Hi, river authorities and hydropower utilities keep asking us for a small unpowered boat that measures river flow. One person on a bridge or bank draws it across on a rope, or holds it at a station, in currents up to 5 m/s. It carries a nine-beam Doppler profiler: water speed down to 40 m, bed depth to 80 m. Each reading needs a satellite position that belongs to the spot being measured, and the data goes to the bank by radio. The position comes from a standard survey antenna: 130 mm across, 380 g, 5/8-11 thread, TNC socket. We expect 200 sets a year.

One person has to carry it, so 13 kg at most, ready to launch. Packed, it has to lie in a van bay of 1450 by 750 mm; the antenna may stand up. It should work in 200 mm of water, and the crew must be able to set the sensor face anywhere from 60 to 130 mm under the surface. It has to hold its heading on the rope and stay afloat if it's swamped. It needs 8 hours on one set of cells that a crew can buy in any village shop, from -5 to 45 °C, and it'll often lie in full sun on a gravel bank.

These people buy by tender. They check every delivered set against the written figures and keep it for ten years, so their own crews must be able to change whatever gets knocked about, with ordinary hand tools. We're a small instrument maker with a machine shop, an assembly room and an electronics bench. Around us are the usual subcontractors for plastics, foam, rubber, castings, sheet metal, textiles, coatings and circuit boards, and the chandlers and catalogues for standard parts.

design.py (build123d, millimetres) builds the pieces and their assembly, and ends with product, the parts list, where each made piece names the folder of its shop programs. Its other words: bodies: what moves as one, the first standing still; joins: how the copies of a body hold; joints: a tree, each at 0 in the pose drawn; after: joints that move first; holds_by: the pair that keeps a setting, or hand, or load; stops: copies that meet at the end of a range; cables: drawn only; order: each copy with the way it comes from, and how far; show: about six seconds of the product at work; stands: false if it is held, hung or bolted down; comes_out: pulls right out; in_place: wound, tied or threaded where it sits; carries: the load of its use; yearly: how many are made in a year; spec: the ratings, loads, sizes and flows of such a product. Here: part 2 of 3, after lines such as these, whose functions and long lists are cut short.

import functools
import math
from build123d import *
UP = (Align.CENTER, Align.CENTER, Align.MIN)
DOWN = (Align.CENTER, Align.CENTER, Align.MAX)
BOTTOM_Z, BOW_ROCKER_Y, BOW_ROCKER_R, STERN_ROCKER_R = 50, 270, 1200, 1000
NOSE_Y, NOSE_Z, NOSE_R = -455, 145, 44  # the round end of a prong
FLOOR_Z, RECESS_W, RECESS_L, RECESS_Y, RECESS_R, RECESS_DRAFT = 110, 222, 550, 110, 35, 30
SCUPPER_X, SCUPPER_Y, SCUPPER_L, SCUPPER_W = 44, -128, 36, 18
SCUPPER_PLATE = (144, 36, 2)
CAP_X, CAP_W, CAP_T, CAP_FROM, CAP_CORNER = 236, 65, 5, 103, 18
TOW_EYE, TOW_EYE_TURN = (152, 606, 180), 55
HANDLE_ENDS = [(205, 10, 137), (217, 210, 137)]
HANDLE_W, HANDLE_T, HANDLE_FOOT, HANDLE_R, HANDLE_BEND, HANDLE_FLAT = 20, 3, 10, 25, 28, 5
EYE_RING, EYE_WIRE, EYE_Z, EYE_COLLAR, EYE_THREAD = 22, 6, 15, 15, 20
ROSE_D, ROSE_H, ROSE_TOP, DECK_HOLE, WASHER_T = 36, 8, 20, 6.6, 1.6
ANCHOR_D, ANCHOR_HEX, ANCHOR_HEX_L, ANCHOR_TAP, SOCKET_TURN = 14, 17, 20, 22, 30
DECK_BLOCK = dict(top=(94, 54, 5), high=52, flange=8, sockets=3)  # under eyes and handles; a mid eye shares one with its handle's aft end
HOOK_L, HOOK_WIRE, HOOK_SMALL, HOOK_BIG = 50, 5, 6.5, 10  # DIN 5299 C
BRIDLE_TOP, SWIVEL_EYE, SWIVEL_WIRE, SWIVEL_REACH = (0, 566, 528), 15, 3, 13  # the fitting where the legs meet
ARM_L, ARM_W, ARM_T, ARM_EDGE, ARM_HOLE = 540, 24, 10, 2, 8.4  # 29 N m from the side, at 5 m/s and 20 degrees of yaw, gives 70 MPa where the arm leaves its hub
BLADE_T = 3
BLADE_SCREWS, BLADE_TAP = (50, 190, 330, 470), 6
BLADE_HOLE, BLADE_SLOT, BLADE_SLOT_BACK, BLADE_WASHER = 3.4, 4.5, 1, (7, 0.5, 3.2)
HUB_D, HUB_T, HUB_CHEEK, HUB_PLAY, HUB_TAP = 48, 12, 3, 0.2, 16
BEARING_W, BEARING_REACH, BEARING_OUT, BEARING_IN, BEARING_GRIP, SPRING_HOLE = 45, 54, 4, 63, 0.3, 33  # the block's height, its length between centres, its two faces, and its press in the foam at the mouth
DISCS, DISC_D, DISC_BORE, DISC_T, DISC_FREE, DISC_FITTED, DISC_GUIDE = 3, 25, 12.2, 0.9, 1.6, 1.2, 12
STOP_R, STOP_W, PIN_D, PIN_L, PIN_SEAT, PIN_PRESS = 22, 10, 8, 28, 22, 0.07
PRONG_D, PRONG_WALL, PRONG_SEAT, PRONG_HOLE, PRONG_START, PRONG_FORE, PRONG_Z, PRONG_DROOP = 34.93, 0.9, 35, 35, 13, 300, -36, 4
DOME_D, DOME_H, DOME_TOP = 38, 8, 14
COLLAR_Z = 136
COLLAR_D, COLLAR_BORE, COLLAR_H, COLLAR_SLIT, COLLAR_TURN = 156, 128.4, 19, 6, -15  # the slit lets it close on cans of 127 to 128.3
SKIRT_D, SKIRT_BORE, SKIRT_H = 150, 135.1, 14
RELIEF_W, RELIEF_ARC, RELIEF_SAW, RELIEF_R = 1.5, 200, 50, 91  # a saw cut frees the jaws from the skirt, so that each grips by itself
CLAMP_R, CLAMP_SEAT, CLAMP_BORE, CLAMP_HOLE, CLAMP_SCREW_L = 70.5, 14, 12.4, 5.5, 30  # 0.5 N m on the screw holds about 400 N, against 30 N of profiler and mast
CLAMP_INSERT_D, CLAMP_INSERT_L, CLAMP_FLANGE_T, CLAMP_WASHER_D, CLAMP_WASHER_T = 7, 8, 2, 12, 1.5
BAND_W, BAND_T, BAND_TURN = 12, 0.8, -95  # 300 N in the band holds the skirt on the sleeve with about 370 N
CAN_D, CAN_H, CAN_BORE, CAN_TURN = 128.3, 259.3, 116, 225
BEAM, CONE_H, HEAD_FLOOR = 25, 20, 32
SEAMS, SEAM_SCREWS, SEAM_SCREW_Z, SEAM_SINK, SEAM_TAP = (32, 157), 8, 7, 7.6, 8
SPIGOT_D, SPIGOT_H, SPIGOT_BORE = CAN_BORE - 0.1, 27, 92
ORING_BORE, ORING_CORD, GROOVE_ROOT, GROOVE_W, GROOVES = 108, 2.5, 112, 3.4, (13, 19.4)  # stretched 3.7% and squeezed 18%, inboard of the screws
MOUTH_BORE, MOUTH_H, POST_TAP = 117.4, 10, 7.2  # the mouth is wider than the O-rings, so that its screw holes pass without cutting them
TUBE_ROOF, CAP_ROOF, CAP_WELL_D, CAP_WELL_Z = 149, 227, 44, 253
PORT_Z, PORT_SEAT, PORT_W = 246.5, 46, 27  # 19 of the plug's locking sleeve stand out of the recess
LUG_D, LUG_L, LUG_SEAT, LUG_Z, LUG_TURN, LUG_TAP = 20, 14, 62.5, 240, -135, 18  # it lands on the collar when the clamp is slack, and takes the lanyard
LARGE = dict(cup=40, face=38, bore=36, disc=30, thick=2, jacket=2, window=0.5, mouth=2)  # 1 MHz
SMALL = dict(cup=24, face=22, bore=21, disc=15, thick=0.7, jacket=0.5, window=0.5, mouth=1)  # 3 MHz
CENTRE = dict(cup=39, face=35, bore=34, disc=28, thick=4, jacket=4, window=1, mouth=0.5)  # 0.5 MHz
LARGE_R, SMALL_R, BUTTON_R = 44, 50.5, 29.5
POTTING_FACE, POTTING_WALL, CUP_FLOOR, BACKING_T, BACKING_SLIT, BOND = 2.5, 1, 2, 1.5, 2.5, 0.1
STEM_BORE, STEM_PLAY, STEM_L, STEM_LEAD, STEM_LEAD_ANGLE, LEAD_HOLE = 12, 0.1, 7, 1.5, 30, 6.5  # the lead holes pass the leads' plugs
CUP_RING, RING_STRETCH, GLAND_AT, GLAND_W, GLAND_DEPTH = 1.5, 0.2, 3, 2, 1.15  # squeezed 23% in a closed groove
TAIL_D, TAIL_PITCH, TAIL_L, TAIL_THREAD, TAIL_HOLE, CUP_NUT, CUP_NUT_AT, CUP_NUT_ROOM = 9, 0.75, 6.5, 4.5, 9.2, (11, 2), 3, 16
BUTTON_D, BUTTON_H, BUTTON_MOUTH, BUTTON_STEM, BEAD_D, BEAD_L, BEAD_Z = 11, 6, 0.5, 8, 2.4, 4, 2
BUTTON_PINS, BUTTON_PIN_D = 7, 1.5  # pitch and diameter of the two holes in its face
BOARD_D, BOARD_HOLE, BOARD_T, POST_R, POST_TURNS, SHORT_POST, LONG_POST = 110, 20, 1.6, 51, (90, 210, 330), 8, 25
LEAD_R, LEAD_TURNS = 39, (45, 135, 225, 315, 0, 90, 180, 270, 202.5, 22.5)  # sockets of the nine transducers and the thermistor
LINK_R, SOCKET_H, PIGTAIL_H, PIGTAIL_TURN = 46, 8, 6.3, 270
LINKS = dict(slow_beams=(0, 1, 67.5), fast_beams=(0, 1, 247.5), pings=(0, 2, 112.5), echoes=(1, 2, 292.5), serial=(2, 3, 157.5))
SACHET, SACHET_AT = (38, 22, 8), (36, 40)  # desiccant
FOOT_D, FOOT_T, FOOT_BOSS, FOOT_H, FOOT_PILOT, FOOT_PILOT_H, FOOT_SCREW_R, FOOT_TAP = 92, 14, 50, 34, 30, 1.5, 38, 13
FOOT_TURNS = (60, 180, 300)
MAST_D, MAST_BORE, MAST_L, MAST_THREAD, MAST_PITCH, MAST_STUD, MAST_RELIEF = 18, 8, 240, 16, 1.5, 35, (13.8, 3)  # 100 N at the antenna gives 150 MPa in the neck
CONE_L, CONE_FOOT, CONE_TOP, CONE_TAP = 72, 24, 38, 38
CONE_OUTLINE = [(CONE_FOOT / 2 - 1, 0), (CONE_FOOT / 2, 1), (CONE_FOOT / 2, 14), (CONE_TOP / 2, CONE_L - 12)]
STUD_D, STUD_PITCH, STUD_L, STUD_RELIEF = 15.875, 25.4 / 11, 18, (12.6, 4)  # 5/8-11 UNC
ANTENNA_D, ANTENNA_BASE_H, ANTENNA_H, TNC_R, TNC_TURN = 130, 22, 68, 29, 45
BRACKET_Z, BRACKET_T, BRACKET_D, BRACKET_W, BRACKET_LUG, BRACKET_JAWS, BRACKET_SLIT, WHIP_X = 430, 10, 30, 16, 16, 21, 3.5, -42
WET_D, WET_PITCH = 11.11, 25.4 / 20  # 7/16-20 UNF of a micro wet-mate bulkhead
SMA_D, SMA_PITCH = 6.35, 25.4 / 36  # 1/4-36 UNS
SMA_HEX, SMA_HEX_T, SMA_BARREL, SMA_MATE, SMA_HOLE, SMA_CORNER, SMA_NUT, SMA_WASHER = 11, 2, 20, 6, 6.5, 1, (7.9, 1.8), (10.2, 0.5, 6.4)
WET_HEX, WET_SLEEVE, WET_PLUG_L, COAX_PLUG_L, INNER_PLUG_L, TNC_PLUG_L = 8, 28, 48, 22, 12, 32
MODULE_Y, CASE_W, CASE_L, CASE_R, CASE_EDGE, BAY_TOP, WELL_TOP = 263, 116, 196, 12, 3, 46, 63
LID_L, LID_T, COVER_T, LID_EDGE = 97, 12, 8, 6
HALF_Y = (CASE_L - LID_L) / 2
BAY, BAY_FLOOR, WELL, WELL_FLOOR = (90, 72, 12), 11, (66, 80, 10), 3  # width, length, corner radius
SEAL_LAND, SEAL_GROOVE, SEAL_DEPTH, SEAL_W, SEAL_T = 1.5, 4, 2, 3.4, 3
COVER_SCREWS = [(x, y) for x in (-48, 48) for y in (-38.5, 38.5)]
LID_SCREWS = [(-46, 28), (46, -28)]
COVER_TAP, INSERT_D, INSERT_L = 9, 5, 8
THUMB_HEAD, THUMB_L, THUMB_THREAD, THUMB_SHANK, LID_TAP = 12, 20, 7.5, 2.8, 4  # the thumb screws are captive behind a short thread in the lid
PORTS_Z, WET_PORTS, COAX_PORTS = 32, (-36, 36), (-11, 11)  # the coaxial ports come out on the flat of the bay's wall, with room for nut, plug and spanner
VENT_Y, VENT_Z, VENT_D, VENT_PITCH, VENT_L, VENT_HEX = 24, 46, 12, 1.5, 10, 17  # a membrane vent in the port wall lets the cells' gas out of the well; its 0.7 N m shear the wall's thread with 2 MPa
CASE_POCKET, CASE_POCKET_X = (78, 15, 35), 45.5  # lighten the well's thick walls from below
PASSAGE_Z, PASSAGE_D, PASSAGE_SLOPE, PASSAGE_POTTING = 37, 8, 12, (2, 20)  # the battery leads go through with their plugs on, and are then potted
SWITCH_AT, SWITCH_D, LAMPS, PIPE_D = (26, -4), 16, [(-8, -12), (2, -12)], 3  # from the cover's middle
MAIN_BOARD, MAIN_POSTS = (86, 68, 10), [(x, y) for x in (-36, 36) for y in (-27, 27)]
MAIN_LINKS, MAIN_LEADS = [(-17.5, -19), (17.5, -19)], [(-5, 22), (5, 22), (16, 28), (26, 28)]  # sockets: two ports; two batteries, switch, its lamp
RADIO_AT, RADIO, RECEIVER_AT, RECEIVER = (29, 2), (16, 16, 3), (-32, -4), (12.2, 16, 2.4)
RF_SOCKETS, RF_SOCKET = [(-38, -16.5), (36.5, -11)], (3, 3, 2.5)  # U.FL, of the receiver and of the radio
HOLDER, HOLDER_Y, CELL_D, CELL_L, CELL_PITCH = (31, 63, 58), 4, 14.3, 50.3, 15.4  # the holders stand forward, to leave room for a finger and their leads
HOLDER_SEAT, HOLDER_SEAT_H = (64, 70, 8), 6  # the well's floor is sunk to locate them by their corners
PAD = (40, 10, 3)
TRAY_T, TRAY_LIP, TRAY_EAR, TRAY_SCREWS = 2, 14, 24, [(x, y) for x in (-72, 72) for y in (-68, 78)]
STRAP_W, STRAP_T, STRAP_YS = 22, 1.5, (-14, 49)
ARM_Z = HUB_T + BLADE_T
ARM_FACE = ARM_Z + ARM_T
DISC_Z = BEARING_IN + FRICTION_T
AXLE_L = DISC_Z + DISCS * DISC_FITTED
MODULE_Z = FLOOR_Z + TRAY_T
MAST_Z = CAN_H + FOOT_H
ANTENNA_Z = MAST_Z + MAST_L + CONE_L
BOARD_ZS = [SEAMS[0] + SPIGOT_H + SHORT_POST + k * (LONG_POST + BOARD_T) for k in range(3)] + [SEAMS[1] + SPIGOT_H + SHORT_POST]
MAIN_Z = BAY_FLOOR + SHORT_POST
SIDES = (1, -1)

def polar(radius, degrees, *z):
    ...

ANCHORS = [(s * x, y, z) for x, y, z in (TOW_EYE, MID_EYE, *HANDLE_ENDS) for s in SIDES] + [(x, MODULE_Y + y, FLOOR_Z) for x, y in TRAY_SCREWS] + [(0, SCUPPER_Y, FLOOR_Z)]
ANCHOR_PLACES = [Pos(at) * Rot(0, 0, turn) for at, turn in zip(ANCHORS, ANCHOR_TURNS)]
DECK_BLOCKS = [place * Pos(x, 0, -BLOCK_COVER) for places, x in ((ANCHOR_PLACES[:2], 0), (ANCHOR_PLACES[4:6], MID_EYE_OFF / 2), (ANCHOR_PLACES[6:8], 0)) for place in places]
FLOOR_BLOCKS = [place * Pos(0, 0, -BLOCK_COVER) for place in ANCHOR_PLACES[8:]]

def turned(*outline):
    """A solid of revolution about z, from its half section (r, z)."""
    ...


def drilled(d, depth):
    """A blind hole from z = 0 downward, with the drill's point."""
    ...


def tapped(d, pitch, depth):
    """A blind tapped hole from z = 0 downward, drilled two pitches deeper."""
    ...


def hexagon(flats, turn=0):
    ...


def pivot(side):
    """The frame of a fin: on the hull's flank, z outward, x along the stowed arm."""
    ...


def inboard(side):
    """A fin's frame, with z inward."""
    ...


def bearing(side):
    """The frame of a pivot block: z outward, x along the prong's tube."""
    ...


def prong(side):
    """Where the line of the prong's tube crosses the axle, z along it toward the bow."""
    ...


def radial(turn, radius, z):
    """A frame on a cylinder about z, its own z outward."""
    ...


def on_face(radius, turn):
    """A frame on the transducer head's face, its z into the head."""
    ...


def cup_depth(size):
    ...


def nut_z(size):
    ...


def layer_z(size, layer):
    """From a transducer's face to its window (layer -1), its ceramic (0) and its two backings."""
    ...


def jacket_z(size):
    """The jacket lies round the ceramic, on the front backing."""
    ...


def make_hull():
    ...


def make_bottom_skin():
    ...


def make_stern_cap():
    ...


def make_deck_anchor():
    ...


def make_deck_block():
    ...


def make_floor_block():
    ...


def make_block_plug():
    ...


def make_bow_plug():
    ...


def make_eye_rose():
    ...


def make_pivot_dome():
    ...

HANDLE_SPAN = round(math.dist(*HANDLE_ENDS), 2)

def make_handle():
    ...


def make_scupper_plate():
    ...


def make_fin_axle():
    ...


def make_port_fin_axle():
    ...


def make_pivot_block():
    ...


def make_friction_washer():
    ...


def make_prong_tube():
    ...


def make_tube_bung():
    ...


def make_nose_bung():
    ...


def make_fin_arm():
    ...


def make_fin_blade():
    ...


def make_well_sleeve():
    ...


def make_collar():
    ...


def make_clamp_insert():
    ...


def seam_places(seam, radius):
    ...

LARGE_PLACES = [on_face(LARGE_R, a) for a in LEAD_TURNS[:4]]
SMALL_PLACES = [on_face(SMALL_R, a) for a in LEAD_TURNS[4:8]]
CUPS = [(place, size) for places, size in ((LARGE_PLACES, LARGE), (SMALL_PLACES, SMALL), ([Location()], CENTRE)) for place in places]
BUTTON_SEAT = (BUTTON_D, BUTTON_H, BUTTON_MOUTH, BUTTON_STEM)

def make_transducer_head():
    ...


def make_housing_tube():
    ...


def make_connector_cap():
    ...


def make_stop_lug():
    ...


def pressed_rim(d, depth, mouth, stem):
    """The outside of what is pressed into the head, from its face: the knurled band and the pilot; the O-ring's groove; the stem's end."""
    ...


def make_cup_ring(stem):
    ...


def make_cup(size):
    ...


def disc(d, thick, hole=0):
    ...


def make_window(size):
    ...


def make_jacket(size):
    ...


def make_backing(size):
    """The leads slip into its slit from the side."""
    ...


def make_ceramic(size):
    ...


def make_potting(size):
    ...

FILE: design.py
def make_temperature_button():
    (body, groove, end), well = pressed_rim(*BUTTON_SEAT), (BEAD_D + BOND) / 2
    with BuildPart() as button:
        add(turned((0, 0), *body, *groove, *end, (well, BUTTON_H + STEM_L), (well, BEAD_Z), (0, BEAD_Z)))
        with Locations(Rot(180, 0, 0)), GridLocations(0, BUTTON_PINS, 1, 2):
            add(drilled(BUTTON_PIN_D, BUTTON_PIN_D), mode=Mode.SUBTRACT)
    return button.part


def make_round_board():
    with BuildPart() as board:
        with BuildSketch():
            Circle(BOARD_D / 2)
            Circle(BOARD_HOLE / 2, mode=Mode.SUBTRACT)
            with Locations(*[polar(POST_R, a) for a in POST_TURNS]):
                Circle(1.6, mode=Mode.SUBTRACT)
        extrude(amount=BOARD_T)
    return board.part


# Mast


def foot_outline():
    rim, boss, pilot = FOOT_D / 2, FOOT_BOSS / 2, (FOOT_PILOT - 0.1) / 2
    under = [(0, -FOOT_PILOT_H), (pilot - 0.4, -FOOT_PILOT_H), (pilot, 0.4 - FOOT_PILOT_H), (pilot, 0), (rim, 0)]
    return [*under, (rim, FOOT_T - 2), (rim - 2, FOOT_T), (boss + 2, FOOT_T), (boss, FOOT_T + 2), (boss, FOOT_H - 3), (boss - 3, FOOT_H), (0, FOOT_H)]


def make_mast_foot():
    with BuildPart() as foot:
        add(turned(*foot_outline()))
        Hole(MAST_THREAD / 2)
        with Locations(*[polar(FOOT_SCREW_R, a) for a in FOOT_TURNS]):
            Hole(2.75)
    return foot.part


def make_mast():
    neck, run_out = MAST_RELIEF
    end = [(MAST_D / 2, 0), (neck / 2, 0), (neck / 2, run_out), (MAST_THREAD / 2, run_out), (MAST_THREAD / 2, MAST_STUD - 1), (MAST_THREAD / 2 - 1, MAST_STUD), (MAST_BORE / 2, MAST_STUD)]
    return turned(*[(r, -z) for r, z in end[::-1]], *[(r, MAST_L + z) for r, z in end])


def make_mast_cone():
    neck, run_out = STUD_RELIEF
    stud = [(neck / 2, 0), (neck / 2, run_out), (STUD_D / 2, run_out), (STUD_D / 2, STUD_L - 1.5), (STUD_D / 2 - 1.5, STUD_L), (0, STUD_L)]
    with BuildPart() as cone:
        add(turned((0, 0), *CONE_OUTLINE, (CONE_TOP / 2, CONE_L), *[(r, CONE_L + z) for r, z in stud]))
        with Locations(Rot(180, 0, 0)):
            add(tapped(MAST_THREAD, MAST_PITCH, CONE_TAP), mode=Mode.SUBTRACT)
    return cone.part


def coax_seat():
    """A feed-through's pocket and hole, from z = 0 downward."""
    with BuildPart() as room:
        with BuildSketch() as pocket:
            add(hexagon(SMA_HEX + 0.1))
            fillet(pocket.vertices(), SMA_CORNER)
        extrude(amount=-SMA_HEX_T)
        Cylinder(SMA_HOLE / 2, SMA_BARREL, align=DOWN)
    return room.part


def bracket_plan():
    with BuildSketch() as plan:
        Circle(BRACKET_D / 2)
        with Locations((WHIP_X / 2, 0)):
            SlotCenterToCenter(-WHIP_X, BRACKET_W)
        with Locations((BRACKET_LUG - 2, 0)):
            RectangleRounded(20, BRACKET_JAWS, 2)
        Circle((MAST_D + 0.1) / 2, mode=Mode.SUBTRACT)
        Rectangle(40, BRACKET_SLIT, align=(Align.MIN, Align.CENTER), mode=Mode.SUBTRACT)
    return plan.sketch


def make_whip_bracket():
    with BuildPart() as bracket:
        extrude(bracket_plan(), amount=BRACKET_T)
        with Locations((WHIP_X, 0, BRACKET_T)):
            add(coax_seat(), mode=Mode.SUBTRACT)
        with Locations(Pos(BRACKET_LUG + 1, 0, BRACKET_T / 2) * Rot(-90, 0, 0)):
            Cylinder(2.25, 12, align=UP, mode=Mode.SUBTRACT)
            Cylinder(2, 12, align=DOWN, mode=Mode.SUBTRACT)
    return bracket.part


# Battery and radio module

PASSAGE = Pos(0, BAY[1] / 2 - HALF_Y, PASSAGE_Z) * Rot(-90 - PASSAGE_SLOPE, 0, 0)
VENT = Pos(-CASE_W / 2, VENT_Y, VENT_Z) * Rot(0, -90, 0)
AFT_WALL, WELL_WALL = (LID_L - BAY[1]) / 2, (CASE_W - WELL[0]) / 2


def port(x):
    """A frame on the case's aft wall, its z outward."""
    return Pos(x, -CASE_L / 2, PORTS_Z) * Rot(90, 0, 0)


def around(w, length, r, more=0):
    with BuildSketch(mode=Mode.PRIVATE) as outline:
        RectangleRounded(w + 2 * more, length + 2 * more, r + more)
    return outline.sketch


def seal_track(opening, width):
    """A band of that width along the middle of the seal's groove."""
    middle = SEAL_LAND + SEAL_GROOVE / 2
    return around(*opening, middle + width / 2) - around(*opening, middle - width / 2)


def make_module_case():
    with BuildPart() as case:
        with BuildSketch():
            RectangleRounded(CASE_W, CASE_L, CASE_R)
        extrude(amount=BAY_TOP)
        fillet(case.edges().group_by(Axis.Z)[0], CASE_EDGE)
        with BuildSketch(Plane((0, HALF_Y, BAY_TOP))):
            RectangleRounded(CASE_W, LID_L, CASE_R)
        extrude(amount=WELL_TOP - BAY_TOP)
        for y, opening, floor, top in ((-HALF_Y, BAY, BAY_FLOOR, BAY_TOP), (HALF_Y, WELL, WELL_FLOOR + HOLDER_SEAT_H, WELL_TOP)):
            for shape, depth in ((around(*opening), top - floor), (seal_track(opening, SEAL_GROOVE), SEAL_DEPTH)):
                with BuildSketch(Plane((0, y, top))):
                    add(shape)
                extrude(amount=-depth, mode=Mode.SUBTRACT)
        with BuildSketch(Plane((0, HALF_Y + HOLDER_Y, WELL_FLOOR))):
            add(around(*HOLDER_SEAT))
        extrude(amount=HOLDER_SEAT_H, mode=Mode.SUBTRACT)
        with Locations(*[(x, y - HALF_Y, BAY_TOP) for x, y in COVER_SCREWS]):
            add(tapped(3, 0.5, COVER_TAP), mode=Mode.SUBTRACT)
        with Locations(*[(x, y - HALF_Y, BAY_FLOOR) for x, y in MAIN_POSTS]):
            add(tapped(3, 0.5, POST_TAP), mode=Mode.SUBTRACT)
        with Locations(*[(x, y + HALF_Y, WELL_TOP) for x, y in LID_SCREWS]):
            add(turned((0, 0), (INSERT_D / 2, 0), (INSERT_D / 2, -INSERT_L - 2), (0, -INSERT_L - 3.5)), mode=Mode.SUBTRACT)
        with Locations(*map(port, WET_PORTS)):
            Cylinder(WET_D / 2, 20, align=DOWN, mode=Mode.SUBTRACT)
        with Locations(*map(port, COAX_PORTS)):
            add(coax_seat(), mode=Mode.SUBTRACT)
        with Locations(VENT):
            Cylinder(VENT_D / 2, VENT_L + 2 * VENT_PITCH, align=DOWN, mode=Mode.SUBTRACT)
            Cylinder((VENT_D - VENT_PITCH) / 2, WELL_WALL + 1, align=DOWN, mode=Mode.SUBTRACT)
        with BuildSketch(), Locations(*[(side * CASE_POCKET_X, HALF_Y) for side in SIDES]):
            SlotOverall(*CASE_POCKET[:2], rotation=90)
        extrude(amount=CASE_POCKET[2], mode=Mode.SUBTRACT)
        with Locations(PASSAGE * Pos(0, 0, -2)):
            Cylinder(PASSAGE_D / 2, 33, align=UP, mode=Mode.SUBTRACT)
    return case.part


def lid(thick, *holes):
    """holes: places, diameter and depth from the underside."""
    with BuildPart() as plate:
        with BuildSketch():
            RectangleRounded(CASE_W, LID_L, CASE_R)
        extrude(amount=thick)
        fillet(plate.edges().group_by(Axis.Z)[-1], LID_EDGE)
        for places, d, depth in holes:
            with Locations(*places):
                Cylinder(d / 2, depth, align=UP, mode=Mode.SUBTRACT)
    return plate.part


def make_battery_lid():
    return lid(LID_T, (LID_SCREWS, 4, LID_T), (LID_SCREWS, 4.5, LID_T - LID_TAP))


def make_bay_cover():
    return lid(COVER_T, (COVER_SCREWS, 3.4, COVER_T), ([SWITCH_AT], SWITCH_D, COVER_T), (LAMPS, PIPE_D + BOND, COVER_T))


def seal(opening):
    with BuildPart() as frame:
        extrude(seal_track(opening, SEAL_W), amount=SEAL_T, dir=(0, 0, 1))
    return frame.part


def make_well_seal():
    return seal(WELL)


def make_bay_seal():
    return seal(BAY)


def make_lid_pad():
    with BuildPart() as pad:
        with BuildSketch():
            RectangleRounded(*PAD[:2], 3)
        extrude(amount=PAD[2])
    return pad.part


def make_lead_potting():
    return disc(PASSAGE_D, PASSAGE_POTTING[1] - PASSAGE_POTTING[0])


PIPE_L = round(BAY_TOP + COVER_T - MAIN_Z - BOARD_T - 2)


def make_light_pipe():
    return disc(PIPE_D, PIPE_L)


def make_module_board():
    with BuildPart() as board:
        with BuildSketch():
            RectangleRounded(*MAIN_BOARD)
            with Locations(*MAIN_POSTS):
                Circle(1.6, mode=Mode.SUBTRACT)
        extrude(amount=BOARD_T)
    return board.part


def tray_plan():
    with BuildSketch() as plan:
        Rectangle(CASE_W, CASE_L)
        for x, y in TRAY_SCREWS:
            with Locations((x / 2, y)):
                SlotCenterToCenter(abs(x), TRAY_EAR)
        with Locations(*TRAY_SCREWS):
            Circle(DECK_HOLE / 2, mode=Mode.SUBTRACT)
    return plan.sketch


def make_module_tray():
    with BuildPart() as tray:
        extrude(tray_plan(), amount=TRAY_T)
        with BuildSketch(Plane.YZ):  # a lip at each end keeps the module from sliding
            with Locations((CASE_L / 2, 2 * TRAY_T)):
                Circle(2 * TRAY_T)
                Circle(TRAY_T, mode=Mode.SUBTRACT)
                Rectangle(10, 10, align=(Align.MIN, Align.MAX), mode=Mode.INTERSECT)
                with Locations((TRAY_T, 0)):
                    Rectangle(TRAY_T, TRAY_LIP - 2 * TRAY_T, align=(Align.MIN, Align.MIN))
            mirror(about=Plane.YZ)
        extrude(amount=CASE_W / 2, both=True)
    return tray.part


# Bought parts


def make_strap(top):
    """A cinch strap as it lies round tray and module."""
    with BuildPart() as strap:
        with BuildSketch(Plane.XZ) as loop:
            with Locations((0, (top - TRAY_T) / 2)):
                for more, mode in ((STRAP_T, Mode.ADD), (0, Mode.SUBTRACT)):
                    Rectangle(CASE_W + 2 * more, top + TRAY_T + 2 * more, mode=mode)
            for more in (STRAP_T, 0):
                fillet([v for v in loop.vertices() if abs(v.Y - top - more) < 0.01], LID_EDGE + more)
        extrude(amount=STRAP_W / 2, both=True)
    return strap.part


def make_button_screw(d, length):
    head, high, key = {3: (5.7, 1.65, 2), 6: (10.5, 3.3, 4), 8: (14, 4.4, 5)}[d]
    with BuildPart() as screw:
        with BuildSketch(Plane.XZ):
            with BuildLine():
                Polyline((0.2 * head + 0.3, high), (0, high), (0, -length), (0.4 * d, -length), (d / 2, 0.1 * d - length), (d / 2, 0), (head / 2, 0), (head / 2, 0.15 * high))
                RadiusArc((0.2 * head + 0.3, high), (head / 2, 0.15 * high), 0.5 * head)
            make_face()
        revolve(axis=Axis.Z)
        with BuildSketch(Plane.XY.offset(high)):
            RegularPolygon(key / 2, 6, major_radius=False)
        extrude(amount=-0.6 * high, mode=Mode.SUBTRACT)
    return screw.part


def socket_screw(outline, top, key):
    with BuildPart() as screw:
        add(turned(*outline))
        with BuildSketch(Plane.XY.offset(top)):
            RegularPolygon(key / 2, 6, major_radius=False)
        extrude(amount=-0.6 * key, mode=Mode.SUBTRACT)
    return screw.part


def make_seam_screw():
    return socket_screw([(0, 0), (3.36, 0), (1.5, -1.86), (1.5, -11.7), (1.2, -12), (0, -12)], 0, 2)


def make_clamp_screw():
    return socket_screw([(0, 5), (3.8, 5), (4.25, 4.5), (4.25, 0), (2.5, 0), (2.5, 0.5 - CLAMP_SCREW_L), (2, -CLAMP_SCREW_L), (0, -CLAMP_SCREW_L)], 5, 4)


def make_thumb_screw(d, length):
    head, rim, high = 4 * d, 1.5 + d / 2, 1.5 + 2 * d  # DIN 464
    with BuildPart() as screw:
        add(turned((0, -length), (0.4 * d, -length), (d / 2, 0.1 * d - length), (d / 2, 0), (d, 0), (d, high - rim), (head / 2, high - rim), (head / 2, high), (0, high)))
        with Locations((0, 0, high - rim / 2)), PolarLocations(head / 2, 24):
            Box(0.7, 0.7, rim, rotation=(0, 0, 45), mode=Mode.SUBTRACT)
    return screw.part


def make_captive_screw():
    """A barrel head, and a shank that is relieved under the thread's core."""
    r, relief = THUMB_HEAD / 2, THUMB_THREAD - THUMB_L
    with BuildPart() as screw:
        add(turned((0, -THUMB_L), (1.6, -THUMB_L), (2, 0.4 - THUMB_L), (2, relief), (THUMB_SHANK / 2, relief), (THUMB_SHANK / 2, 0), (r, 0), (r, THUMB_HEAD - 0.5), (r - 0.5, THUMB_HEAD), (0, THUMB_HEAD)))
        with Locations((0, 0, THUMB_HEAD)):
            Box(THUMB_HEAD, 1.2, 3, mode=Mode.SUBTRACT)
            with PolarLocations(r, 20, 9):
                Box(0.7, 0.7, THUMB_HEAD - 3, rotation=(0, 0, 45), align=DOWN, mode=Mode.SUBTRACT)
    return screw.part


def make_disc_spring():
    """As it is fitted: its outer edge stands on z = 0."""
    return turned((DISC_D / 2, 0), (DISC_D / 2, DISC_T), (DISC_BORE / 2, DISC_FITTED), (DISC_BORE / 2, DISC_FITTED - DISC_T))


def make_stop_pin():
    with BuildPart() as pin:
        Cylinder(PIN_D / 2, PIN_L, align=UP)
        chamfer(pin.edges().filter_by(GeomType.CIRCLE), PIN_D / 10)
    return pin.part


def hexagon_body(flats, length, *outline):
    """A hexagon that stands on z = 0, with a turned core."""
    with BuildPart() as body:
        with BuildSketch():
            RegularPolygon(flats / 2, 6, major_radius=False)
        extrude(amount=length)
        add(turned(*outline))
    return body.part


def make_standoff(length):
    with BuildPart() as post:
        Cylinder(3.245, length, align=UP)
        chamfer(post.edges().filter_by(GeomType.CIRCLE), 0.44)
        with BuildSketch():
            RegularPolygon(2.75, 6, major_radius=False, rotation=30)
        extrude(amount=length, mode=Mode.INTERSECT)
        add(turned((0, 0), (1.175, 0), (1.175, -0.75), (1.5, -0.75), (1.5, -5.7), (1.2, -6), (0, -6)))
        with Locations((0, 0, length)):
            Cylinder(1.5, 6, align=DOWN, mode=Mode.SUBTRACT)
    return post.part


def make_insert(d, length):
    """d: its outside, which is 1 over its thread."""
    return turned((d / 2 - 0.5, 0), (d / 2, 0), (d / 2, -length), (d / 2 - 0.5, -length))


def make_eye_bolt():
    with BuildPart() as bolt:
        add(turned((0, -EYE_THREAD), (2.4, -EYE_THREAD), (3, 0.6 - EYE_THREAD), (3, 0), (EYE_COLLAR / 2, 0), (EYE_COLLAR / 2, 2.5), (2, 5), (0, 5)))
        with Locations(Pos(0, 0, EYE_Z) * Rot(90, 0, 0)):
            Torus(EYE_RING / 2, EYE_WIRE / 2)
    return bolt.part


HOOK_SPAN = HOOK_L - HOOK_WIRE - HOOK_SMALL - HOOK_BIG
HOOK_LEAN = math.degrees(math.asin((HOOK_BIG - HOOK_SMALL) / HOOK_SPAN))


def make_snap_hook():
    """The origin is the centre of the narrow end, and the wide end lies along x."""
    with BuildPart() as hook:
        with BuildLine():
            narrow = CenterArc((0, 0), HOOK_SMALL, 90 + HOOK_LEAN, 180 - 2 * HOOK_LEAN)
            wide = CenterArc((HOOK_SPAN, 0), HOOK_BIG, -90 - HOOK_LEAN, 180 + 2 * HOOK_LEAN)
            Line(narrow @ 1, wide @ 0)
        with BuildSketch(Plane(narrow @ 0, z_dir=narrow % 0)):
            Circle(HOOK_WIRE / 2)
        sweep()
    return hook.part


def make_snap_gate():
    with BuildPart() as gate:
        with BuildSketch(Plane(polar(HOOK_SMALL, 90 + HOOK_LEAN, 0), z_dir=polar(1, HOOK_LEAN, 0))):
            Circle(HOOK_WIRE / 2 + 0.3)
        extrude(amount=polar(HOOK_SPAN, HOOK_LEAN)[0])
    return gate.part


def make_ring(d, wire):
    with BuildPart() as ring:
        Torus(d / 2, wire / 2)
    return ring.part


def swivel_half(eye_z, *outline):
    with BuildPart() as half:
        add(turned(*outline))
        with Locations(Pos(0, 0, eye_z) * Rot(0, 90, 0)):
            Torus(SWIVEL_EYE / 2, SWIVEL_WIRE / 2)
    return half.part


def make_swivel_barrel():
    return swivel_half(-SWIVEL_REACH, (0, -6), (3, -6), (4.5, -4), (4.5, 2), (3.5, 3), (2.05, 3), (2.05, 0), (3.1, 0), (3.1, -2), (0, -2))


def make_swivel_eye():
    return swivel_half(SWIVEL_REACH, (0, -1.9), (3, -1.9), (3, 0), (2, 0), (2, 3.1), (3.5, 3.1), (3, 6), (0, 6))


def make_band_clamp():
    with BuildPart() as clamp:
        Cylinder(SKIRT_D / 2 + BAND_T, BAND_W)
        with Locations((SKIRT_D / 2 + 4, 0)):
            Box(8, 20, BAND_W + 1)
        Cylinder(SKIRT_D / 2, 2 * BAND_W, mode=Mode.SUBTRACT)
        with Locations(Pos(SKIRT_D / 2 + 7, 12) * Rot(-90, 0, 0)):  # the worm
            add(hexagon_body(7, 6, (0, 0), (4.5, 0), (4.5, -24), (0, -24)))
    return clamp.part


def make_block(w, length, high):
    with BuildPart() as block:
        Box(w, length, high, align=UP)
        chamfer(block.edges().group_by(Axis.Z)[-1], high / 5)
    return block.part


def make_socket(ways):
    """A keyed board socket of 2 mm pitch with its plug in it."""
    with BuildPart() as socket:
        Box(2 * ways + 1.9, 4.5, 6, align=UP)
        Box(2 * ways + 0.8, 3.4, SOCKET_H, align=UP)
        with Locations((0, 2.25, 2)):
            Box(2 * ways - 2, 1, 4, align=UP, mode=Mode.SUBTRACT)
    return socket.part


def make_pigtail_socket():
    """JST SH, 8 ways, with its plug in it; the plug passes the core of the bulkhead's thread."""
    with BuildPart() as socket:
        Box(10, 2.9, 4.3, align=UP)
        Box(9, 2.8, PIGTAIL_H, align=UP)
        with Locations((0, 1.45, 1.5)):
            Box(6, 0.8, 3, align=UP, mode=Mode.SUBTRACT)
    return socket.part


def make_wet_bulkhead():
    return hexagon_body(16, WET_HEX, (0, -13), (WET_D / 2, -13), (WET_D / 2, 1), (7.75, 1), (7.75, WET_HEX + 10), (0, WET_HEX + 10))


def plug(thread, depth, grip, grip_length, *tail):
    """A cable plug: a ribbed sleeve with a thread in its front end at z = 0, and its tail (r, z)."""
    with BuildPart() as body:
        add(turned((0, depth), (thread / 2, depth), (thread / 2, 0), (grip / 2, 0), (grip / 2, grip_length), *tail, (0, tail[-1][1])))
        with PolarLocations(grip / 2, 12, 15):
            Cylinder(grip / 28, grip_length - 1, align=UP, mode=Mode.SUBTRACT)
    return body.part


def make_wet_plug():
    return plug(15.5, 10.5, 21, WET_SLEEVE, (7.75, WET_SLEEVE + 2), (7.75, WET_SLEEVE + 8), (4.5, WET_PLUG_L))


def make_dummy_plug():
    return plug(15.5, 10.5, 21, WET_SLEEVE, (7.75, WET_SLEEVE + 2), (7.75, WET_SLEEVE + 6), (5, WET_SLEEVE + 10))


def make_panel_nut(d, flats, thick):
    with BuildPart() as nut:
        add(turned((d / 2, 0), (0.58 * flats, 0), (0.58 * flats, thick - 0.05 * flats), (0.49 * flats, thick), (d / 2, thick)))
        extrude(hexagon(flats), amount=thick, mode=Mode.INTERSECT)
    return nut.part


def make_coax_bulkhead():
    with BuildPart() as bulkhead:
        extrude(hexagon(SMA_HEX), amount=SMA_HEX_T)
        Cylinder(0.56 * SMA_HEX, SMA_HEX_T, align=UP, mode=Mode.INTERSECT)
        with Locations((0, 0, -SMA_BARREL)):
            Cylinder(SMA_D / 2, SMA_BARREL + SMA_HEX_T + SMA_MATE, align=UP)
    return bulkhead.part


def make_inner_plug():
    with BuildPart() as body:
        add(hexagon_body(SMA_NUT[0], SMA_MATE + 1, (0, 1), (3, 1), (3, SMA_MATE + 2.5), (1.2, SMA_MATE + 2.5), (1.2, INNER_PLUG_L), (0, INNER_PLUG_L)))
        Cylinder(SMA_D / 2, SMA_MATE, align=UP, mode=Mode.SUBTRACT)
    return body.part


def make_vent():
    """Gas passes up its bore, through the membrane, and out of the windows under its cap."""
    cap = VENT_HEX / 2 - 0.5
    with BuildPart() as vent:
        add(hexagon_body(VENT_HEX, 2.5, (0, -VENT_L), (VENT_D / 2 - 1, -VENT_L), (VENT_D / 2, 1 - VENT_L), (VENT_D / 2, 1), (cap, 1), (cap, 5.2), (cap - 1, 6), (0, 6)))
        with Locations((0, 0, 4.5)):
            Cylinder(3.5, VENT_L + 4.5, align=DOWN, mode=Mode.SUBTRACT)
            with PolarLocations(0, 3, angular_range=180):
                Box(2 * VENT_HEX, 3, 1.5, align=DOWN, mode=Mode.SUBTRACT)
        with Locations((0, 0, 2)):  # the membrane, which keeps water out
            Cylinder(4, 0.5, align=UP)
    return vent.part


def make_coax_plug():
    return plug(SMA_D, SMA_MATE, 9.5, 8, (3.2, 9), (2.4, COAX_PLUG_L))


def make_antenna_plug():
    return plug(WET_D, 9, 15, 14, (4.5, 16), (2.6, TNC_PLUG_L))


def make_whip():
    return plug(SMA_D, SMA_MATE, 11, 14, (5, 15), (5, 50), (4, 56), (3, 134), (1.5, 137))


def make_antenna_base():
    with BuildPart() as base:
        add(turned((STUD_D / 2, 0), (40, 0), (56, 9), (ANTENNA_D / 2 - 3, 18), (ANTENNA_D / 2 - 3, ANTENNA_BASE_H), (0, ANTENNA_BASE_H), (0, STUD_L + 2), (STUD_D / 2, STUD_L + 2)))
        with Locations(polar(TNC_R, TNC_TURN)):
            Cylinder(WET_D / 2, 9, align=DOWN)
    return base.part


def make_antenna_dome():
    rim = ANTENNA_D / 2
    with BuildPart() as dome:
        with BuildSketch(Plane.XZ) as section:
            with BuildLine():
                Polyline((0, ANTENNA_H), (0, ANTENNA_BASE_H), (rim, ANTENNA_BASE_H), (rim, 36), (rim - 9, 40), (rim - 22, ANTENNA_H - 4))
                TangentArc((0, ANTENNA_H), (rim - 22, ANTENNA_H - 4), tangent=(1, 0))
            make_face()
            fillet(section.vertices().sort_by(Axis.Y)[-2], 10)
            fillet(section.vertices().group_by(Axis.X)[-1], 3)
        revolve(axis=Axis.Z)
    return dome.part


def make_switch_body():
    return turned((0, -17), (7, -17), (7, -10), (SWITCH_D / 2, -10), (SWITCH_D / 2, 0), (9.5, 0), (9.5, 1.2), (8.7, 2), (6.1, 2), (6.1, -2), (0, -2))


CELL_PLACES = [(x, CELL_PITCH * (k - 1.5), (k + (x > 0)) % 2) for x in (-8, 8) for k in range(4)]  # x, y and which way up


def make_cell_holder():
    w, length, high = HOLDER
    with BuildPart() as holder:
        with BuildSketch():
            RectangleRounded(w, length, 2)
        extrude(amount=high)
        with BuildSketch(Plane.XY.offset((high - CELL_L) / 2)):
            with Locations(*[(1.6 * x, y) for x, y, _ in CELL_PLACES]):
                SlotCenterToCenter(9.6, CELL_D + 0.5)
        extrude(amount=CELL_L, mode=Mode.SUBTRACT)
    return holder.part

def make_cell():
    r = CELL_D / 2
    return turned((0, 0), (r - 0.4, 0), (r, 0.5), (r, CELL_L - 1.7), (r - 0.4, CELL_L - 1.2), (2.55, CELL_L - 1.2), (2.55, CELL_L), (0, CELL_L))


# Places

CAN = Rot(0, 0, CAN_TURN)
MODULE = Pos(0, MODULE_Y, MODULE_Z)
COVER, LID = MODULE * Pos(0, -HALF_Y, BAY_TOP), MODULE * Pos(0, HALF_Y, WELL_TOP)
MAIN = MODULE * Pos(0, -HALF_Y, MAIN_Z + BOARD_T)
COLLAR = Pos(0, 0, COLLAR_Z) * Rot(0, 0, COLLAR_TURN)
CLAMP_SCREW = COLLAR * Pos(CLAMP_R, CLAMP_SEAT + CLAMP_WASHER_T, COLLAR_H / 2) * Rot(-90, 0, 0)
LUG = CAN * radial(LUG_TURN, LUG_SEAT, LUG_Z)
DISC_PLACES = [Pos(0, 0, DISC_Z + (k + k % 2) * DISC_FITTED) * Rot(180 * (k % 2), 0, 0) for k in range(DISCS)]  # in series
HOLDERS = [MODULE * Pos(side * HOLDER[0] / 2, HALF_Y + HOLDER_Y, WELL_FLOOR) for side in (-1, 1)]
EYES = [Pos(at) * Pos(0, 0, ROSE_H) * Rot(0, 0, 90 - s * (90 - TOW_EYE_TURN)) for at, s in zip(ANCHORS, SIDES)] + [Pos(at) for at in ANCHORS[2:4]]
HOOKS = [eye * Pos(0, 0, EYE_Z) * Rot(0, tilt, 0) * Pos(EYE_RING / 2 + 0.9, 0, 0) for eye, tilt in zip(EYES, (12, 12, -90))]
HANDLE_TURN = math.degrees(math.atan2(HANDLE_ENDS[1][0] - HANDLE_ENDS[0][0], HANDLE_ENDS[1][1] - HANDLE_ENDS[0][1]))
HANDLES = [Pos(at) * Rot(0, 0, 90 - s * HANDLE_TURN) * Pos(HANDLE_SPAN / 2, 0, 0) for at, s in zip(ANCHORS[4:], SIDES)]
DECK_SEATS = [Pos(at) * Pos(0, 0, t) for at, t in zip(ANCHORS[4:], [HANDLE_T] * 4 + [TRAY_T] * 4 + [SCUPPER_PLATE[2]])]
WET_PLACES = [CAN * radial(0, PORT_SEAT, PORT_Z), *(MODULE * port(x) for x in WET_PORTS)]
COAX_PLACES = [face * Pos(0, 0, -SMA_HEX_T) for face in (Pos(WHIP_X, 0, BRACKET_Z + BRACKET_T), *(MODULE * port(x) for x in COAX_PORTS))]
COAX_BACKS = [place * Pos(0, 0, SMA_HEX_T - wall) * Rot(180, 0, 0) for place, wall in zip(COAX_PLACES, (BRACKET_T, AFT_WALL, AFT_WALL))]
COAX_ENDS = [place * Pos(0, 0, SMA_MATE - SMA_BARREL) * Rot(180, 0, 0) for place in COAX_PLACES]
COAX_PLUGS = [COAX_ENDS[0], *(place * Pos(0, 0, SMA_HEX_T) for place in COAX_PLACES[1:])]
TNC = Pos(polar(TNC_R, TNC_TURN, ANTENNA_Z)) * Rot(180, 0, 0)
SWITCH = COVER * Pos(*SWITCH_AT, COVER_T)
LINK_SOCKETS = [(board, turn) for *boards, turn in LINKS.values() for board in boards]


def on_board(board, radius, turn):
    return CAN * Pos(polar(radius, turn, BOARD_ZS[board] + BOARD_T)) * Rot(0, 0, turn + 90)


def behind(size, layer):
    return Pos(0, 0, layer_z(size, layer))


def gland(depth):
    return Pos(0, 0, depth + GLAND_AT + GLAND_W / 2)


if __name__ == "__main__":
    stern_cap, anchor, rose, eye, hook, handle = make_stern_cap(), make_deck_anchor(), make_eye_rose(), make_eye_bolt(), make_snap_hook(), make_handle()
    arm, blade, dome, deck_block, floor_block = make_fin_arm(), make_fin_blade(), make_pivot_dome(), make_deck_block(), make_floor_block()
    deck_screw, dome_screw, blade_screw, board_screw, cover_screw = (make_button_screw(*size) for size in ((6, 16), (6, 25), (3, 8), (3, 6), (3, 16)))
    washer, seam_screw, o_ring = disc(12, WASHER_T, 6.4), make_seam_screw(), make_ring(GROOVE_ROOT + ORING_CORD, ORING_CORD)
    short_post, long_post, lead_socket, link_socket = make_standoff(SHORT_POST), make_standoff(LONG_POST), make_socket(2), make_socket(10)
    foot_screw, thumb_screw, holder, cell = make_thumb_screw(5, 25), make_captive_screw(), make_cell_holder(), make_cell()
    assembly = Compound(children=[
        Location() * make_hull(),  # Hull-1
        Location() * make_bottom_skin(),  # Bottom skin-1
        *[Pos(s * CAP_X, NOSE_Y, NOSE_Z) * stern_cap for s in SIDES],  # Stern cap
        *[place * Rot(0, 0, SOCKET_TURN) * anchor for place in ANCHOR_PLACES],  # Deck anchor
        *[place * deck_block for place in DECK_BLOCKS],  # Deck block
        *[place * floor_block for place in FLOOR_BLOCKS],  # Floor block
        *[place * Pos(0, 0, -DECK_BLOCK["high"]) * make_bow_plug() for place in DECK_BLOCKS[:2]],  # Bow plug
        *[place * Pos(0, 0, -DECK_BLOCK["high"]) * make_block_plug() for place in DECK_BLOCKS[2:]],  # Block plug
        *[Pos(at) * rose for at in ANCHORS[:2]],  # Eye rose
        *[place * eye for place in EYES],  # Eye bolt
        *[place * hook for place in HOOKS],  # Snap hook
        *[place * make_snap_gate() for place in HOOKS],  # Snap gate
        Pos(BRIDLE_TOP) * make_swivel_barrel(),  # Swivel barrel-1
        Pos(BRIDLE_TOP) * make_swivel_eye(),  # Swivel eye-1
        *[place * handle for place in HANDLES],  # Handle
        Pos(0, SCUPPER_Y, FLOOR_Z) * make_scupper_plate(),  # Scupper plate-1
        Pos(0, MODULE_Y, FLOOR_Z) * make_module_tray(),  # Module tray-1
        *[place * washer for place in DECK_SEATS],  # Deck washer
        *[place * Pos(0, 0, WASHER_T) * deck_screw for place in DECK_SEATS],  # Deck screw
        pivot(1) * make_fin_axle(),  # Fin axle-1
        pivot(-1) * make_port_fin_axle(),  # Port fin axle-1
        *[bearing(s) * make_pivot_block() for s in SIDES],  # Pivot block
        *[prong(s) * Pos(0, 0, PRONG_START) * make_prong_tube() for s in SIDES],  # Prong tube
        *[prong(s) * Pos(0, 0, PRONG_START) * make_tube_bung() for s in SIDES],  # Tube bung
        *[prong(s) * Pos(0, 0, 4 - NOSE_R) * make_nose_bung() for s in SIDES],  # Nose bung
        *[inboard(s) * Pos(0, 0, AXLE_L + WASHER_T) * dome for s in SIDES],  # Pivot dome
        *[inboard(s) * Pos(0, 0, AXLE_L + WASHER_T + DOME_H) * washer for s in SIDES],  # Dome washer
        *[inboard(s) * Pos(0, 0, AXLE_L + 2 * WASHER_T + DOME_H) * dome_screw for s in SIDES],  # Dome screw
        *[pivot(s) * Pos(0, 0, ARM_Z) * arm for s in SIDES],  # Fin arm
        *[pivot(s) * Pos(0, 0, HUB_T - min(s, 0) * BLADE_T) * Rot(90 - 90 * s, 0, 0) * blade for s in SIDES],  # Fin blade
        *[pivot(s) * Pos(x, 0, HUB_T) * Rot(180, 0, 0) * disc(*BLADE_WASHER) for s in SIDES for x in BLADE_SCREWS],  # Blade washer
        *[pivot(s) * Pos(x, 0, HUB_T - BLADE_WASHER[1]) * Rot(180, 0, 0) * blade_screw for s in SIDES for x in BLADE_SCREWS],  # Blade screw
        *[bearing(s) * Pos(STOP_R, 0, BEARING_OUT - PIN_SEAT) * make_stop_pin() for s in SIDES],  # Stop pin
        *[inboard(s) * Pos(0, 0, BEARING_IN) * make_friction_washer() for s in SIDES],  # Friction washer
        *[inboard(s) * place * make_disc_spring() for s in SIDES for place in DISC_PLACES],  # Disc spring
        *[inboard(s) * Pos(0, 0, AXLE_L) * disc(18, WASHER_T, 6.4) for s in SIDES],  # Pivot washer
        *[pivot(s) * Pos(0, 0, ARM_FACE) * disc(16, WASHER_T, ARM_HOLE) for s in SIDES],  # Arm washer
        *[pivot(s) * Pos(0, 0, ARM_FACE + WASHER_T) * make_button_screw(8, 25) for s in SIDES],  # Pivot screw
        Pos(0, 0, BOTTOM_Z) * make_well_sleeve(),  # Well sleeve-1
        COLLAR * make_collar(),  # Collar-1
        CLAMP_SCREW * make_clamp_screw(),  # Clamp screw-1
        CLAMP_SCREW * Pos(0, 0, -CLAMP_WASHER_T) * disc(CLAMP_WASHER_D, CLAMP_WASHER_T, 5.3),  # Clamp washer-1
        COLLAR * Pos(CLAMP_R, -CLAMP_SEAT, COLLAR_H / 2) * Rot(-90, 0, 0) * make_clamp_insert(),  # Clamp insert-1
        Pos(0, 0, COLLAR_Z - (SKIRT_H + RELIEF_W) / 2) * Rot(0, 0, BAND_TURN) * make_band_clamp(),  # Band clamp-1
        CAN * make_transducer_head(),  # Transducer head-1
        CAN * make_housing_tube(),  # Housing tube-1
        CAN * make_connector_cap(),  # Connector cap-1
        LUG * make_stop_lug(),  # Stop lug-1
        LUG * Pos(0, 0, LUG_L) * make_button_screw(6, 30),  # Lug screw-1
        *[Pos(0, 0, seam + z + GROOVE_W / 2) * o_ring for seam in SEAMS for z in GROOVES],  # O-ring
        *[CAN * place * seam_screw for seam in SEAMS for place in seam_places(seam, (CAN_D - SEAM_SINK + 6.72) / 2)],  # Seam screw
        *[CAN * place * make_cup(LARGE) for place in LARGE_PLACES],  # Large cup
        *[CAN * place * behind(LARGE, -1) * make_window(LARGE) for place in LARGE_PLACES],  # Large window
        *[CAN * place * behind(LARGE, 0) * make_ceramic(LARGE) for place in LARGE_PLACES],  # Large ceramic
        *[CAN * place * Pos(0, 0, jacket_z(LARGE)) * make_jacket(LARGE) for place in LARGE_PLACES],  # Large jacket
        *[CAN * place * behind(LARGE, k) * make_backing(LARGE) for place in LARGE_PLACES for k in (1, 2)],  # Large backing
        *[CAN * place * make_potting(LARGE) for place in LARGE_PLACES],  # Large potting
        *[CAN * place * make_cup(SMALL) for place in SMALL_PLACES],  # Small cup
        *[CAN * place * behind(SMALL, -1) * make_window(SMALL) for place in SMALL_PLACES],  # Small window
        *[CAN * place * behind(SMALL, 0) * make_ceramic(SMALL) for place in SMALL_PLACES],  # Small ceramic
        *[CAN * place * Pos(0, 0, jacket_z(SMALL)) * make_jacket(SMALL) for place in SMALL_PLACES],  # Small jacket
        *[CAN * place * behind(SMALL, k) * make_backing(SMALL) for place in SMALL_PLACES for k in (1, 2)],  # Small backing
        *[CAN * place * make_potting(SMALL) for place in SMALL_PLACES],  # Small potting
        CAN * make_cup(CENTRE),  # Centre cup-1
        CAN * behind(CENTRE, -1) * make_window(CENTRE),  # Centre window-1
        CAN * behind(CENTRE, 0) * make_ceramic(CENTRE),  # Centre ceramic-1
        CAN * Pos(0, 0, jacket_z(CENTRE)) * make_jacket(CENTRE),  # Centre jacket-1
        *[CAN * behind(CENTRE, k) * make_backing(CENTRE) for k in (1, 2)],  # Centre backing
        CAN * make_potting(CENTRE),  # Centre potting-1
        *[CAN * place * gland(cup_depth(LARGE)) * make_cup_ring(STEM_BORE) for place in LARGE_PLACES],  # Large O-ring
        *[CAN * place * gland(cup_depth(SMALL)) * make_cup_ring(STEM_BORE) for place in SMALL_PLACES],  # Small O-ring
        gland(cup_depth(CENTRE)) * make_cup_ring(STEM_BORE),  # Centre O-ring-1
        *[CAN * place * Pos(0, 0, nut_z(size)) * make_panel_nut(TAIL_D, *CUP_NUT) for place, size in CUPS],  # Cup nut
        CAN * on_face(BUTTON_R, 0) * gland(BUTTON_H) * make_cup_ring(BUTTON_STEM),  # Button O-ring-1
        CAN * on_face(BUTTON_R, 0) * make_temperature_button(),  # Temperature button-1
        CAN * on_face(BUTTON_R, 0) * Pos(0, 0, BEAD_Z) * disc(BEAD_D, BEAD_L),  # Thermistor-1
        *[CAN * Pos(polar(POST_R, a, seam + SPIGOT_H)) * short_post for seam in SEAMS for a in POST_TURNS],  # Short standoff
        *[MODULE * Pos(x, y - HALF_Y, BAY_FLOOR) * short_post for x, y in MAIN_POSTS],  # Short standoff
        *[on_board(k, POST_R, a) * long_post for k in (0, 1) for a in POST_TURNS],  # Long standoff
        CAN * Pos(0, 0, BOARD_ZS[0]) * make_round_board(),  # Transmit board-1
        CAN * Pos(0, 0, BOARD_ZS[1]) * make_round_board(),  # Receive board-1
        CAN * Pos(0, 0, BOARD_ZS[2]) * make_round_board(),  # Processor board-1
        CAN * Pos(0, 0, BOARD_ZS[3]) * make_round_board(),  # Power board-1
        *[on_board(k, POST_R, a) * board_screw for k in (2, 3) for a in POST_TURNS],  # Board screw
        *[MAIN * Pos(x, y) * board_screw for x, y in MAIN_POSTS],  # Board screw
        *[on_board(0, LEAD_R, a) * lead_socket for a in LEAD_TURNS],  # Lead socket
        *[MAIN * Pos(x, y) * lead_socket for x, y in MAIN_LEADS],  # Lead socket
        *[on_board(board, LINK_R, turn) * link_socket for board, turn in LINK_SOCKETS],  # Link socket
        *[place * make_pigtail_socket() for place in (on_board(3, LINK_R, PIGTAIL_TURN), *(MAIN * Pos(at) for at in MAIN_LINKS))],  # Pigtail socket
        on_board(3, *SACHET_AT) * make_block(*SACHET),  # Desiccant-1
        *[place * make_wet_bulkhead() for place in WET_PLACES],  # Wet-mate bulkhead
        *[place * Pos(0, 0, WET_HEX) * make_wet_plug() for place in WET_PLACES[:2]],  # Wet-mate plug
        WET_PLACES[2] * Pos(0, 0, WET_HEX) * make_dummy_plug(),  # Dummy plug-1
        CAN * Pos(0, 0, CAN_H) * make_mast_foot(),  # Mast foot-1
        *[CAN * Pos(polar(FOOT_SCREW_R, a, CAN_H + FOOT_T)) * foot_screw for a in FOOT_TURNS],  # Foot screw
        Pos(0, 0, MAST_Z) * make_mast(),  # Mast-1
        Pos(0, 0, MAST_Z + MAST_L) * make_mast_cone(),  # Mast cone-1
        Pos(0, 0, ANTENNA_Z) * make_antenna_base(),  # Antenna base-1
        Pos(0, 0, ANTENNA_Z) * make_antenna_dome(),  # Antenna dome-1
        TNC * make_antenna_plug(),  # Antenna plug-1
        Pos(0, 0, BRACKET_Z) * make_whip_bracket(),  # Whip bracket-1
        Pos(BRACKET_LUG + 1, BRACKET_JAWS / 2, BRACKET_Z + BRACKET_T / 2) * Rot(-90, 0, 0) * make_thumb_screw(4, 20),  # Bracket screw-1
        *[place * make_coax_bulkhead() for place in COAX_PLACES],  # Coax bulkhead
        *[place * disc(*SMA_WASHER) for place in COAX_BACKS],  # Coax washer
        *[place * Pos(0, 0, SMA_WASHER[1]) * make_panel_nut(SMA_D, *SMA_NUT) for place in COAX_BACKS],  # Coax nut
        *[place * make_inner_plug() for place in COAX_ENDS[1:]],  # Inner plug
        *[place * make_coax_plug() for place in COAX_PLUGS],  # Coax plug
        COAX_PLACES[0] * Pos(0, 0, SMA_HEX_T) * make_whip(),  # Whip antenna-1
        MODULE * make_module_case(),  # Module case-1
        MODULE * VENT * make_vent(),  # Well vent-1
        MODULE * PASSAGE * Pos(0, 0, PASSAGE_POTTING[0]) * make_lead_potting(),  # Lead potting-1
        COVER * make_bay_cover(),  # Bay cover-1
        COVER * Pos(0, 0, -SEAL_DEPTH) * make_bay_seal(),  # Bay seal-1
        *[COVER * Pos(x, y, COVER_T) * cover_screw for x, y in COVER_SCREWS],  # Cover screw
        *[COVER * Pos(x, y, COVER_T - PIPE_L) * make_light_pipe() for x, y in LAMPS],  # Light pipe
        SWITCH * make_switch_body(),  # Switch body-1
        SWITCH * Pos(0, 0, -0.5) * disc(12, 3),  # Switch button-1
        MAIN * Pos(0, 0, -BOARD_T) * make_module_board(),  # Module board-1
        MAIN * Pos(RADIO_AT) * make_block(*RADIO),  # Radio-1
        MAIN * Pos(RECEIVER_AT) * make_block(*RECEIVER),  # Satellite receiver-1
        *[MAIN * Pos(at) * make_block(*RF_SOCKET) for at in RF_SOCKETS],  # Antenna socket
        LID * make_battery_lid(),  # Battery lid-1
        LID * Pos(0, 0, -SEAL_DEPTH) * make_well_seal(),  # Well seal-1
        LID * Pos(0, 0, -PAD[2]) * make_lid_pad(),  # Lid pad-1
        *[LID * Pos(x, y) * make_insert(INSERT_D, INSERT_L) for x, y in LID_SCREWS],  # Insert
        *[LID * Pos(x, y, LID_T) * thumb_screw for x, y in LID_SCREWS],  # Thumb screw
        *[place * holder for place in HOLDERS],  # Cell holder
        *[place * Pos(x, y, HOLDER[2] / 2) * Rot(180 * way, 0, 0) * Pos(0, 0, -CELL_L / 2) * cell for place in HOLDERS for x, y, way in CELL_PLACES],  # Cell
        MODULE * Pos(0, STRAP_YS[0]) * make_strap(BAY_TOP + COVER_T),  # Aft strap-1
        MODULE * Pos(0, STRAP_YS[1]) * make_strap(WELL_TOP + LID_T),  # Fore strap-1
    ])


# Cables and ropes

TWIN = ("red plastic", "black plastic")
PIGTAIL = TWIN + 6 * ("grey plastic",)


def point(place, x=0, y=0, z=0):
    return [round(v, 3) for v in (place * Pos(x, y, z)).position]


def way(place, x=0, y=0, z=1):
    return [round(v, 5) for v in (place * Pos(x, y, z)).position - place.position]


def cable(d, finish, body, *stations):
    """A line through stations: a point, or (point, direction); a body's name among them holds for those after it."""
    stops = []
    for station in stations:
        if isinstance(station, str):
            body = station
        else:
            stops.append((body, *station) if len(station) == 2 else (body, station, None))
    spots = [Vector(*p) for _, p, _ in stops]
    chords = [(b - a).normalized() for a, b in zip(spots, spots[1:])]
    smooth = [(a + b).normalized() for a, b in zip(chords[:1] + chords, chords + chords[-1:])]
    return {"d": d, "finish": finish, "through": [[on, list(p), list(along or [round(v, 3) for v in mean])] for (on, p, along), mean in zip(stops, smooth)]}


def cores(line, finishes, pitch, across):
    """The cores of a lead, side by side along its middle line; across: their row at its end, from where it follows the bends without twisting."""
    rows, row, last = [], Vector(*across), Vector(*line["through"][-1][2]).normalized()
    for *_, along in line["through"][::-1]:
        along = Vector(*along).normalized()
        row -= (last + along) * (row.dot(along) / max(1 + last.dot(along), 0.01))
        rows, last = [row, *rows], along
    shifts = [pitch * (k - (len(finishes) - 1) / 2) for k in range(len(finishes))]
    return [{**line, "finish": finish, "through": [[on, point(Pos(row * shift), *p), along] for (on, p, along), row in zip(line["through"], rows)]} for finish, shift in zip(finishes, shifts)]


def leaves(place, z):
    return point(place, z=z), way(place)


def enters(place, z):
    return point(place, z=z), way(place, z=-1)


def wraps(place, radius, pitch, turns):
    """The turns of a knot round the place's z."""
    return [(point(place, *polar(radius, a, pitch * a / 360)), way(place, *polar(1, a + 90, pitch / (2 * math.pi * radius)))) for a in range(0, round(360 * turns) + 1, 90)]


def in_can(turn, radius, z, *along):
    """A station in the profiler, in the upright plane at that angle; along: its outward and upward direction."""
    plane = CAN * Rot(0, 0, turn)
    return point(plane, radius, 0, z), way(plane, along[0], 0, along[1])


def head_lead(place, depth, turn):
    """From the back of a ceramic through the head and the transmit board's middle to its socket."""
    out = (HEAD_FLOOR + 2 - place.position.Z) / way(place)[2]
    top = BOARD_ZS[0] + BOARD_T
    line = cable(0.8, None, "profiler", leaves(CAN * place, depth), leaves(CAN * place, out), in_can(turn, 7, top - 6, 0, 1), in_can(turn, 7, top + 3, 0, 1),
                 in_can(turn, 20, top + 18, 1, 0), in_can(turn, LEAD_R - 8, top + 18, 1, 0), enters(on_board(0, LEAD_R, turn), SOCKET_H))
    return cores(line, TWIN, 1, way(on_board(0, LEAD_R, turn), 1, 0, 0))


def ten_way(board, turn, *stations):
    """Ten cores that end in a board's link socket."""
    socket = on_board(board, LINK_R, turn)
    return cores(cable(1, None, "profiler", *stations, enters(socket, SOCKET_H)), TWIN + 8 * ("grey plastic",), 1.6, way(socket, 1, 0, 0))


def ribbon(lower, upper, turn):
    """From a board's link socket round the edge of the boards above it into the upper one's."""
    z, gap = BOARD_ZS[upper], (BOARD_D + CAN_BORE) / 4
    return ten_way(upper, turn, leaves(on_board(lower, LINK_R, turn), SOCKET_H), in_can(turn, gap, BOARD_ZS[lower + 1] - 1, 0, 1), in_can(turn, gap, z + 11, 0, 1), in_can(turn, (gap + LINK_R) / 2, z + 16, -1, 0))


def riser(lower, upper, turn):
    """From the processor board through the middle of the power board."""
    z = BOARD_ZS[upper]
    return ten_way(upper, turn, leaves(on_board(lower, LINK_R, turn), SOCKET_H), in_can(turn, 36, BOARD_ZS[lower] + 22, -1, 0.5), in_can(turn, 3, z - 6, 0, 1), in_can(turn, 3, z + 4, 0, 1), in_can(turn, 30, z + 21, 1, 0))


def cap_lead():
    """The bulkhead's pigtail lies in a loop under the cap's roof, so that the cap can be held 150 clear while it is plugged."""
    z, socket = CAP_ROOF - 7, on_board(3, LINK_R, PIGTAIL_TURN)
    loop = [(point(CAN, *polar(38, a, z)), way(CAN, *polar(1, a + 90, 0))) for a in range(0, 226, 45)]
    start = [enters(WET_PLACES[0], -13), in_can(0, 16, PORT_Z, -1, 0), in_can(0, 4, CAP_ROOF + 6, 0, -1), (point(CAN, 16, -12, z), way(CAN, *polar(1, -20, 0)))]
    return cores(cable(0.8, None, "profiler", *start, *loop, enters(socket, PIGTAIL_H)), PIGTAIL, 1, way(socket, 1, 0, 0))


def bay_lead(d, finish, start, socket, high=SOCKET_H):
    return cable(d, finish, "hull", *start, enters(MAIN * Pos(socket), high))


def battery_lead(holder, side, socket):
    """It hangs in a loop behind the holder, long enough to lift that out of the well."""
    y = -HOLDER[1] / 2
    loop = [((6, y, 50), (0, -1, 0)), ((8, y - 6, 42), (0, 0, -1)), ((8, y - 6, 19), (0, 0, -1)), ((-3, y - 6, 9), (-side, 0, 0)), ((-14, y - 6, 21), (0, 0, 1))]
    through = [(point(MODULE * PASSAGE, side * 1.2, 0, z), way(PASSAGE, z=-1)) for z in (23, -2)]
    return cores(bay_lead(1, None, [(point(holder, side * x, *rest), along) for (x, *rest), along in loop] + through, socket), TWIN, 1.1, (1, 0, 0))


def port_lead(place, socket):
    """A bulkhead's pigtail, long enough to be held over the bay's rim while the board goes in."""
    (x, y), start = socket, place.position.X
    side = math.copysign(1, x)
    arch = [((start - side, y - 10, 12), (-0.3 * side, 1, 0.4)), (((start + x) / 2, y - 4, 20), (-side, 0.5, 0.2)), ((x, y, 14), (0, 0, -1))]
    return cores(bay_lead(0.8, None, [enters(place, -13), *[(point(MAIN, *at), along) for at, along in arch]], socket, PIGTAIL_H), PIGTAIL, 1, (1, 0, 0))
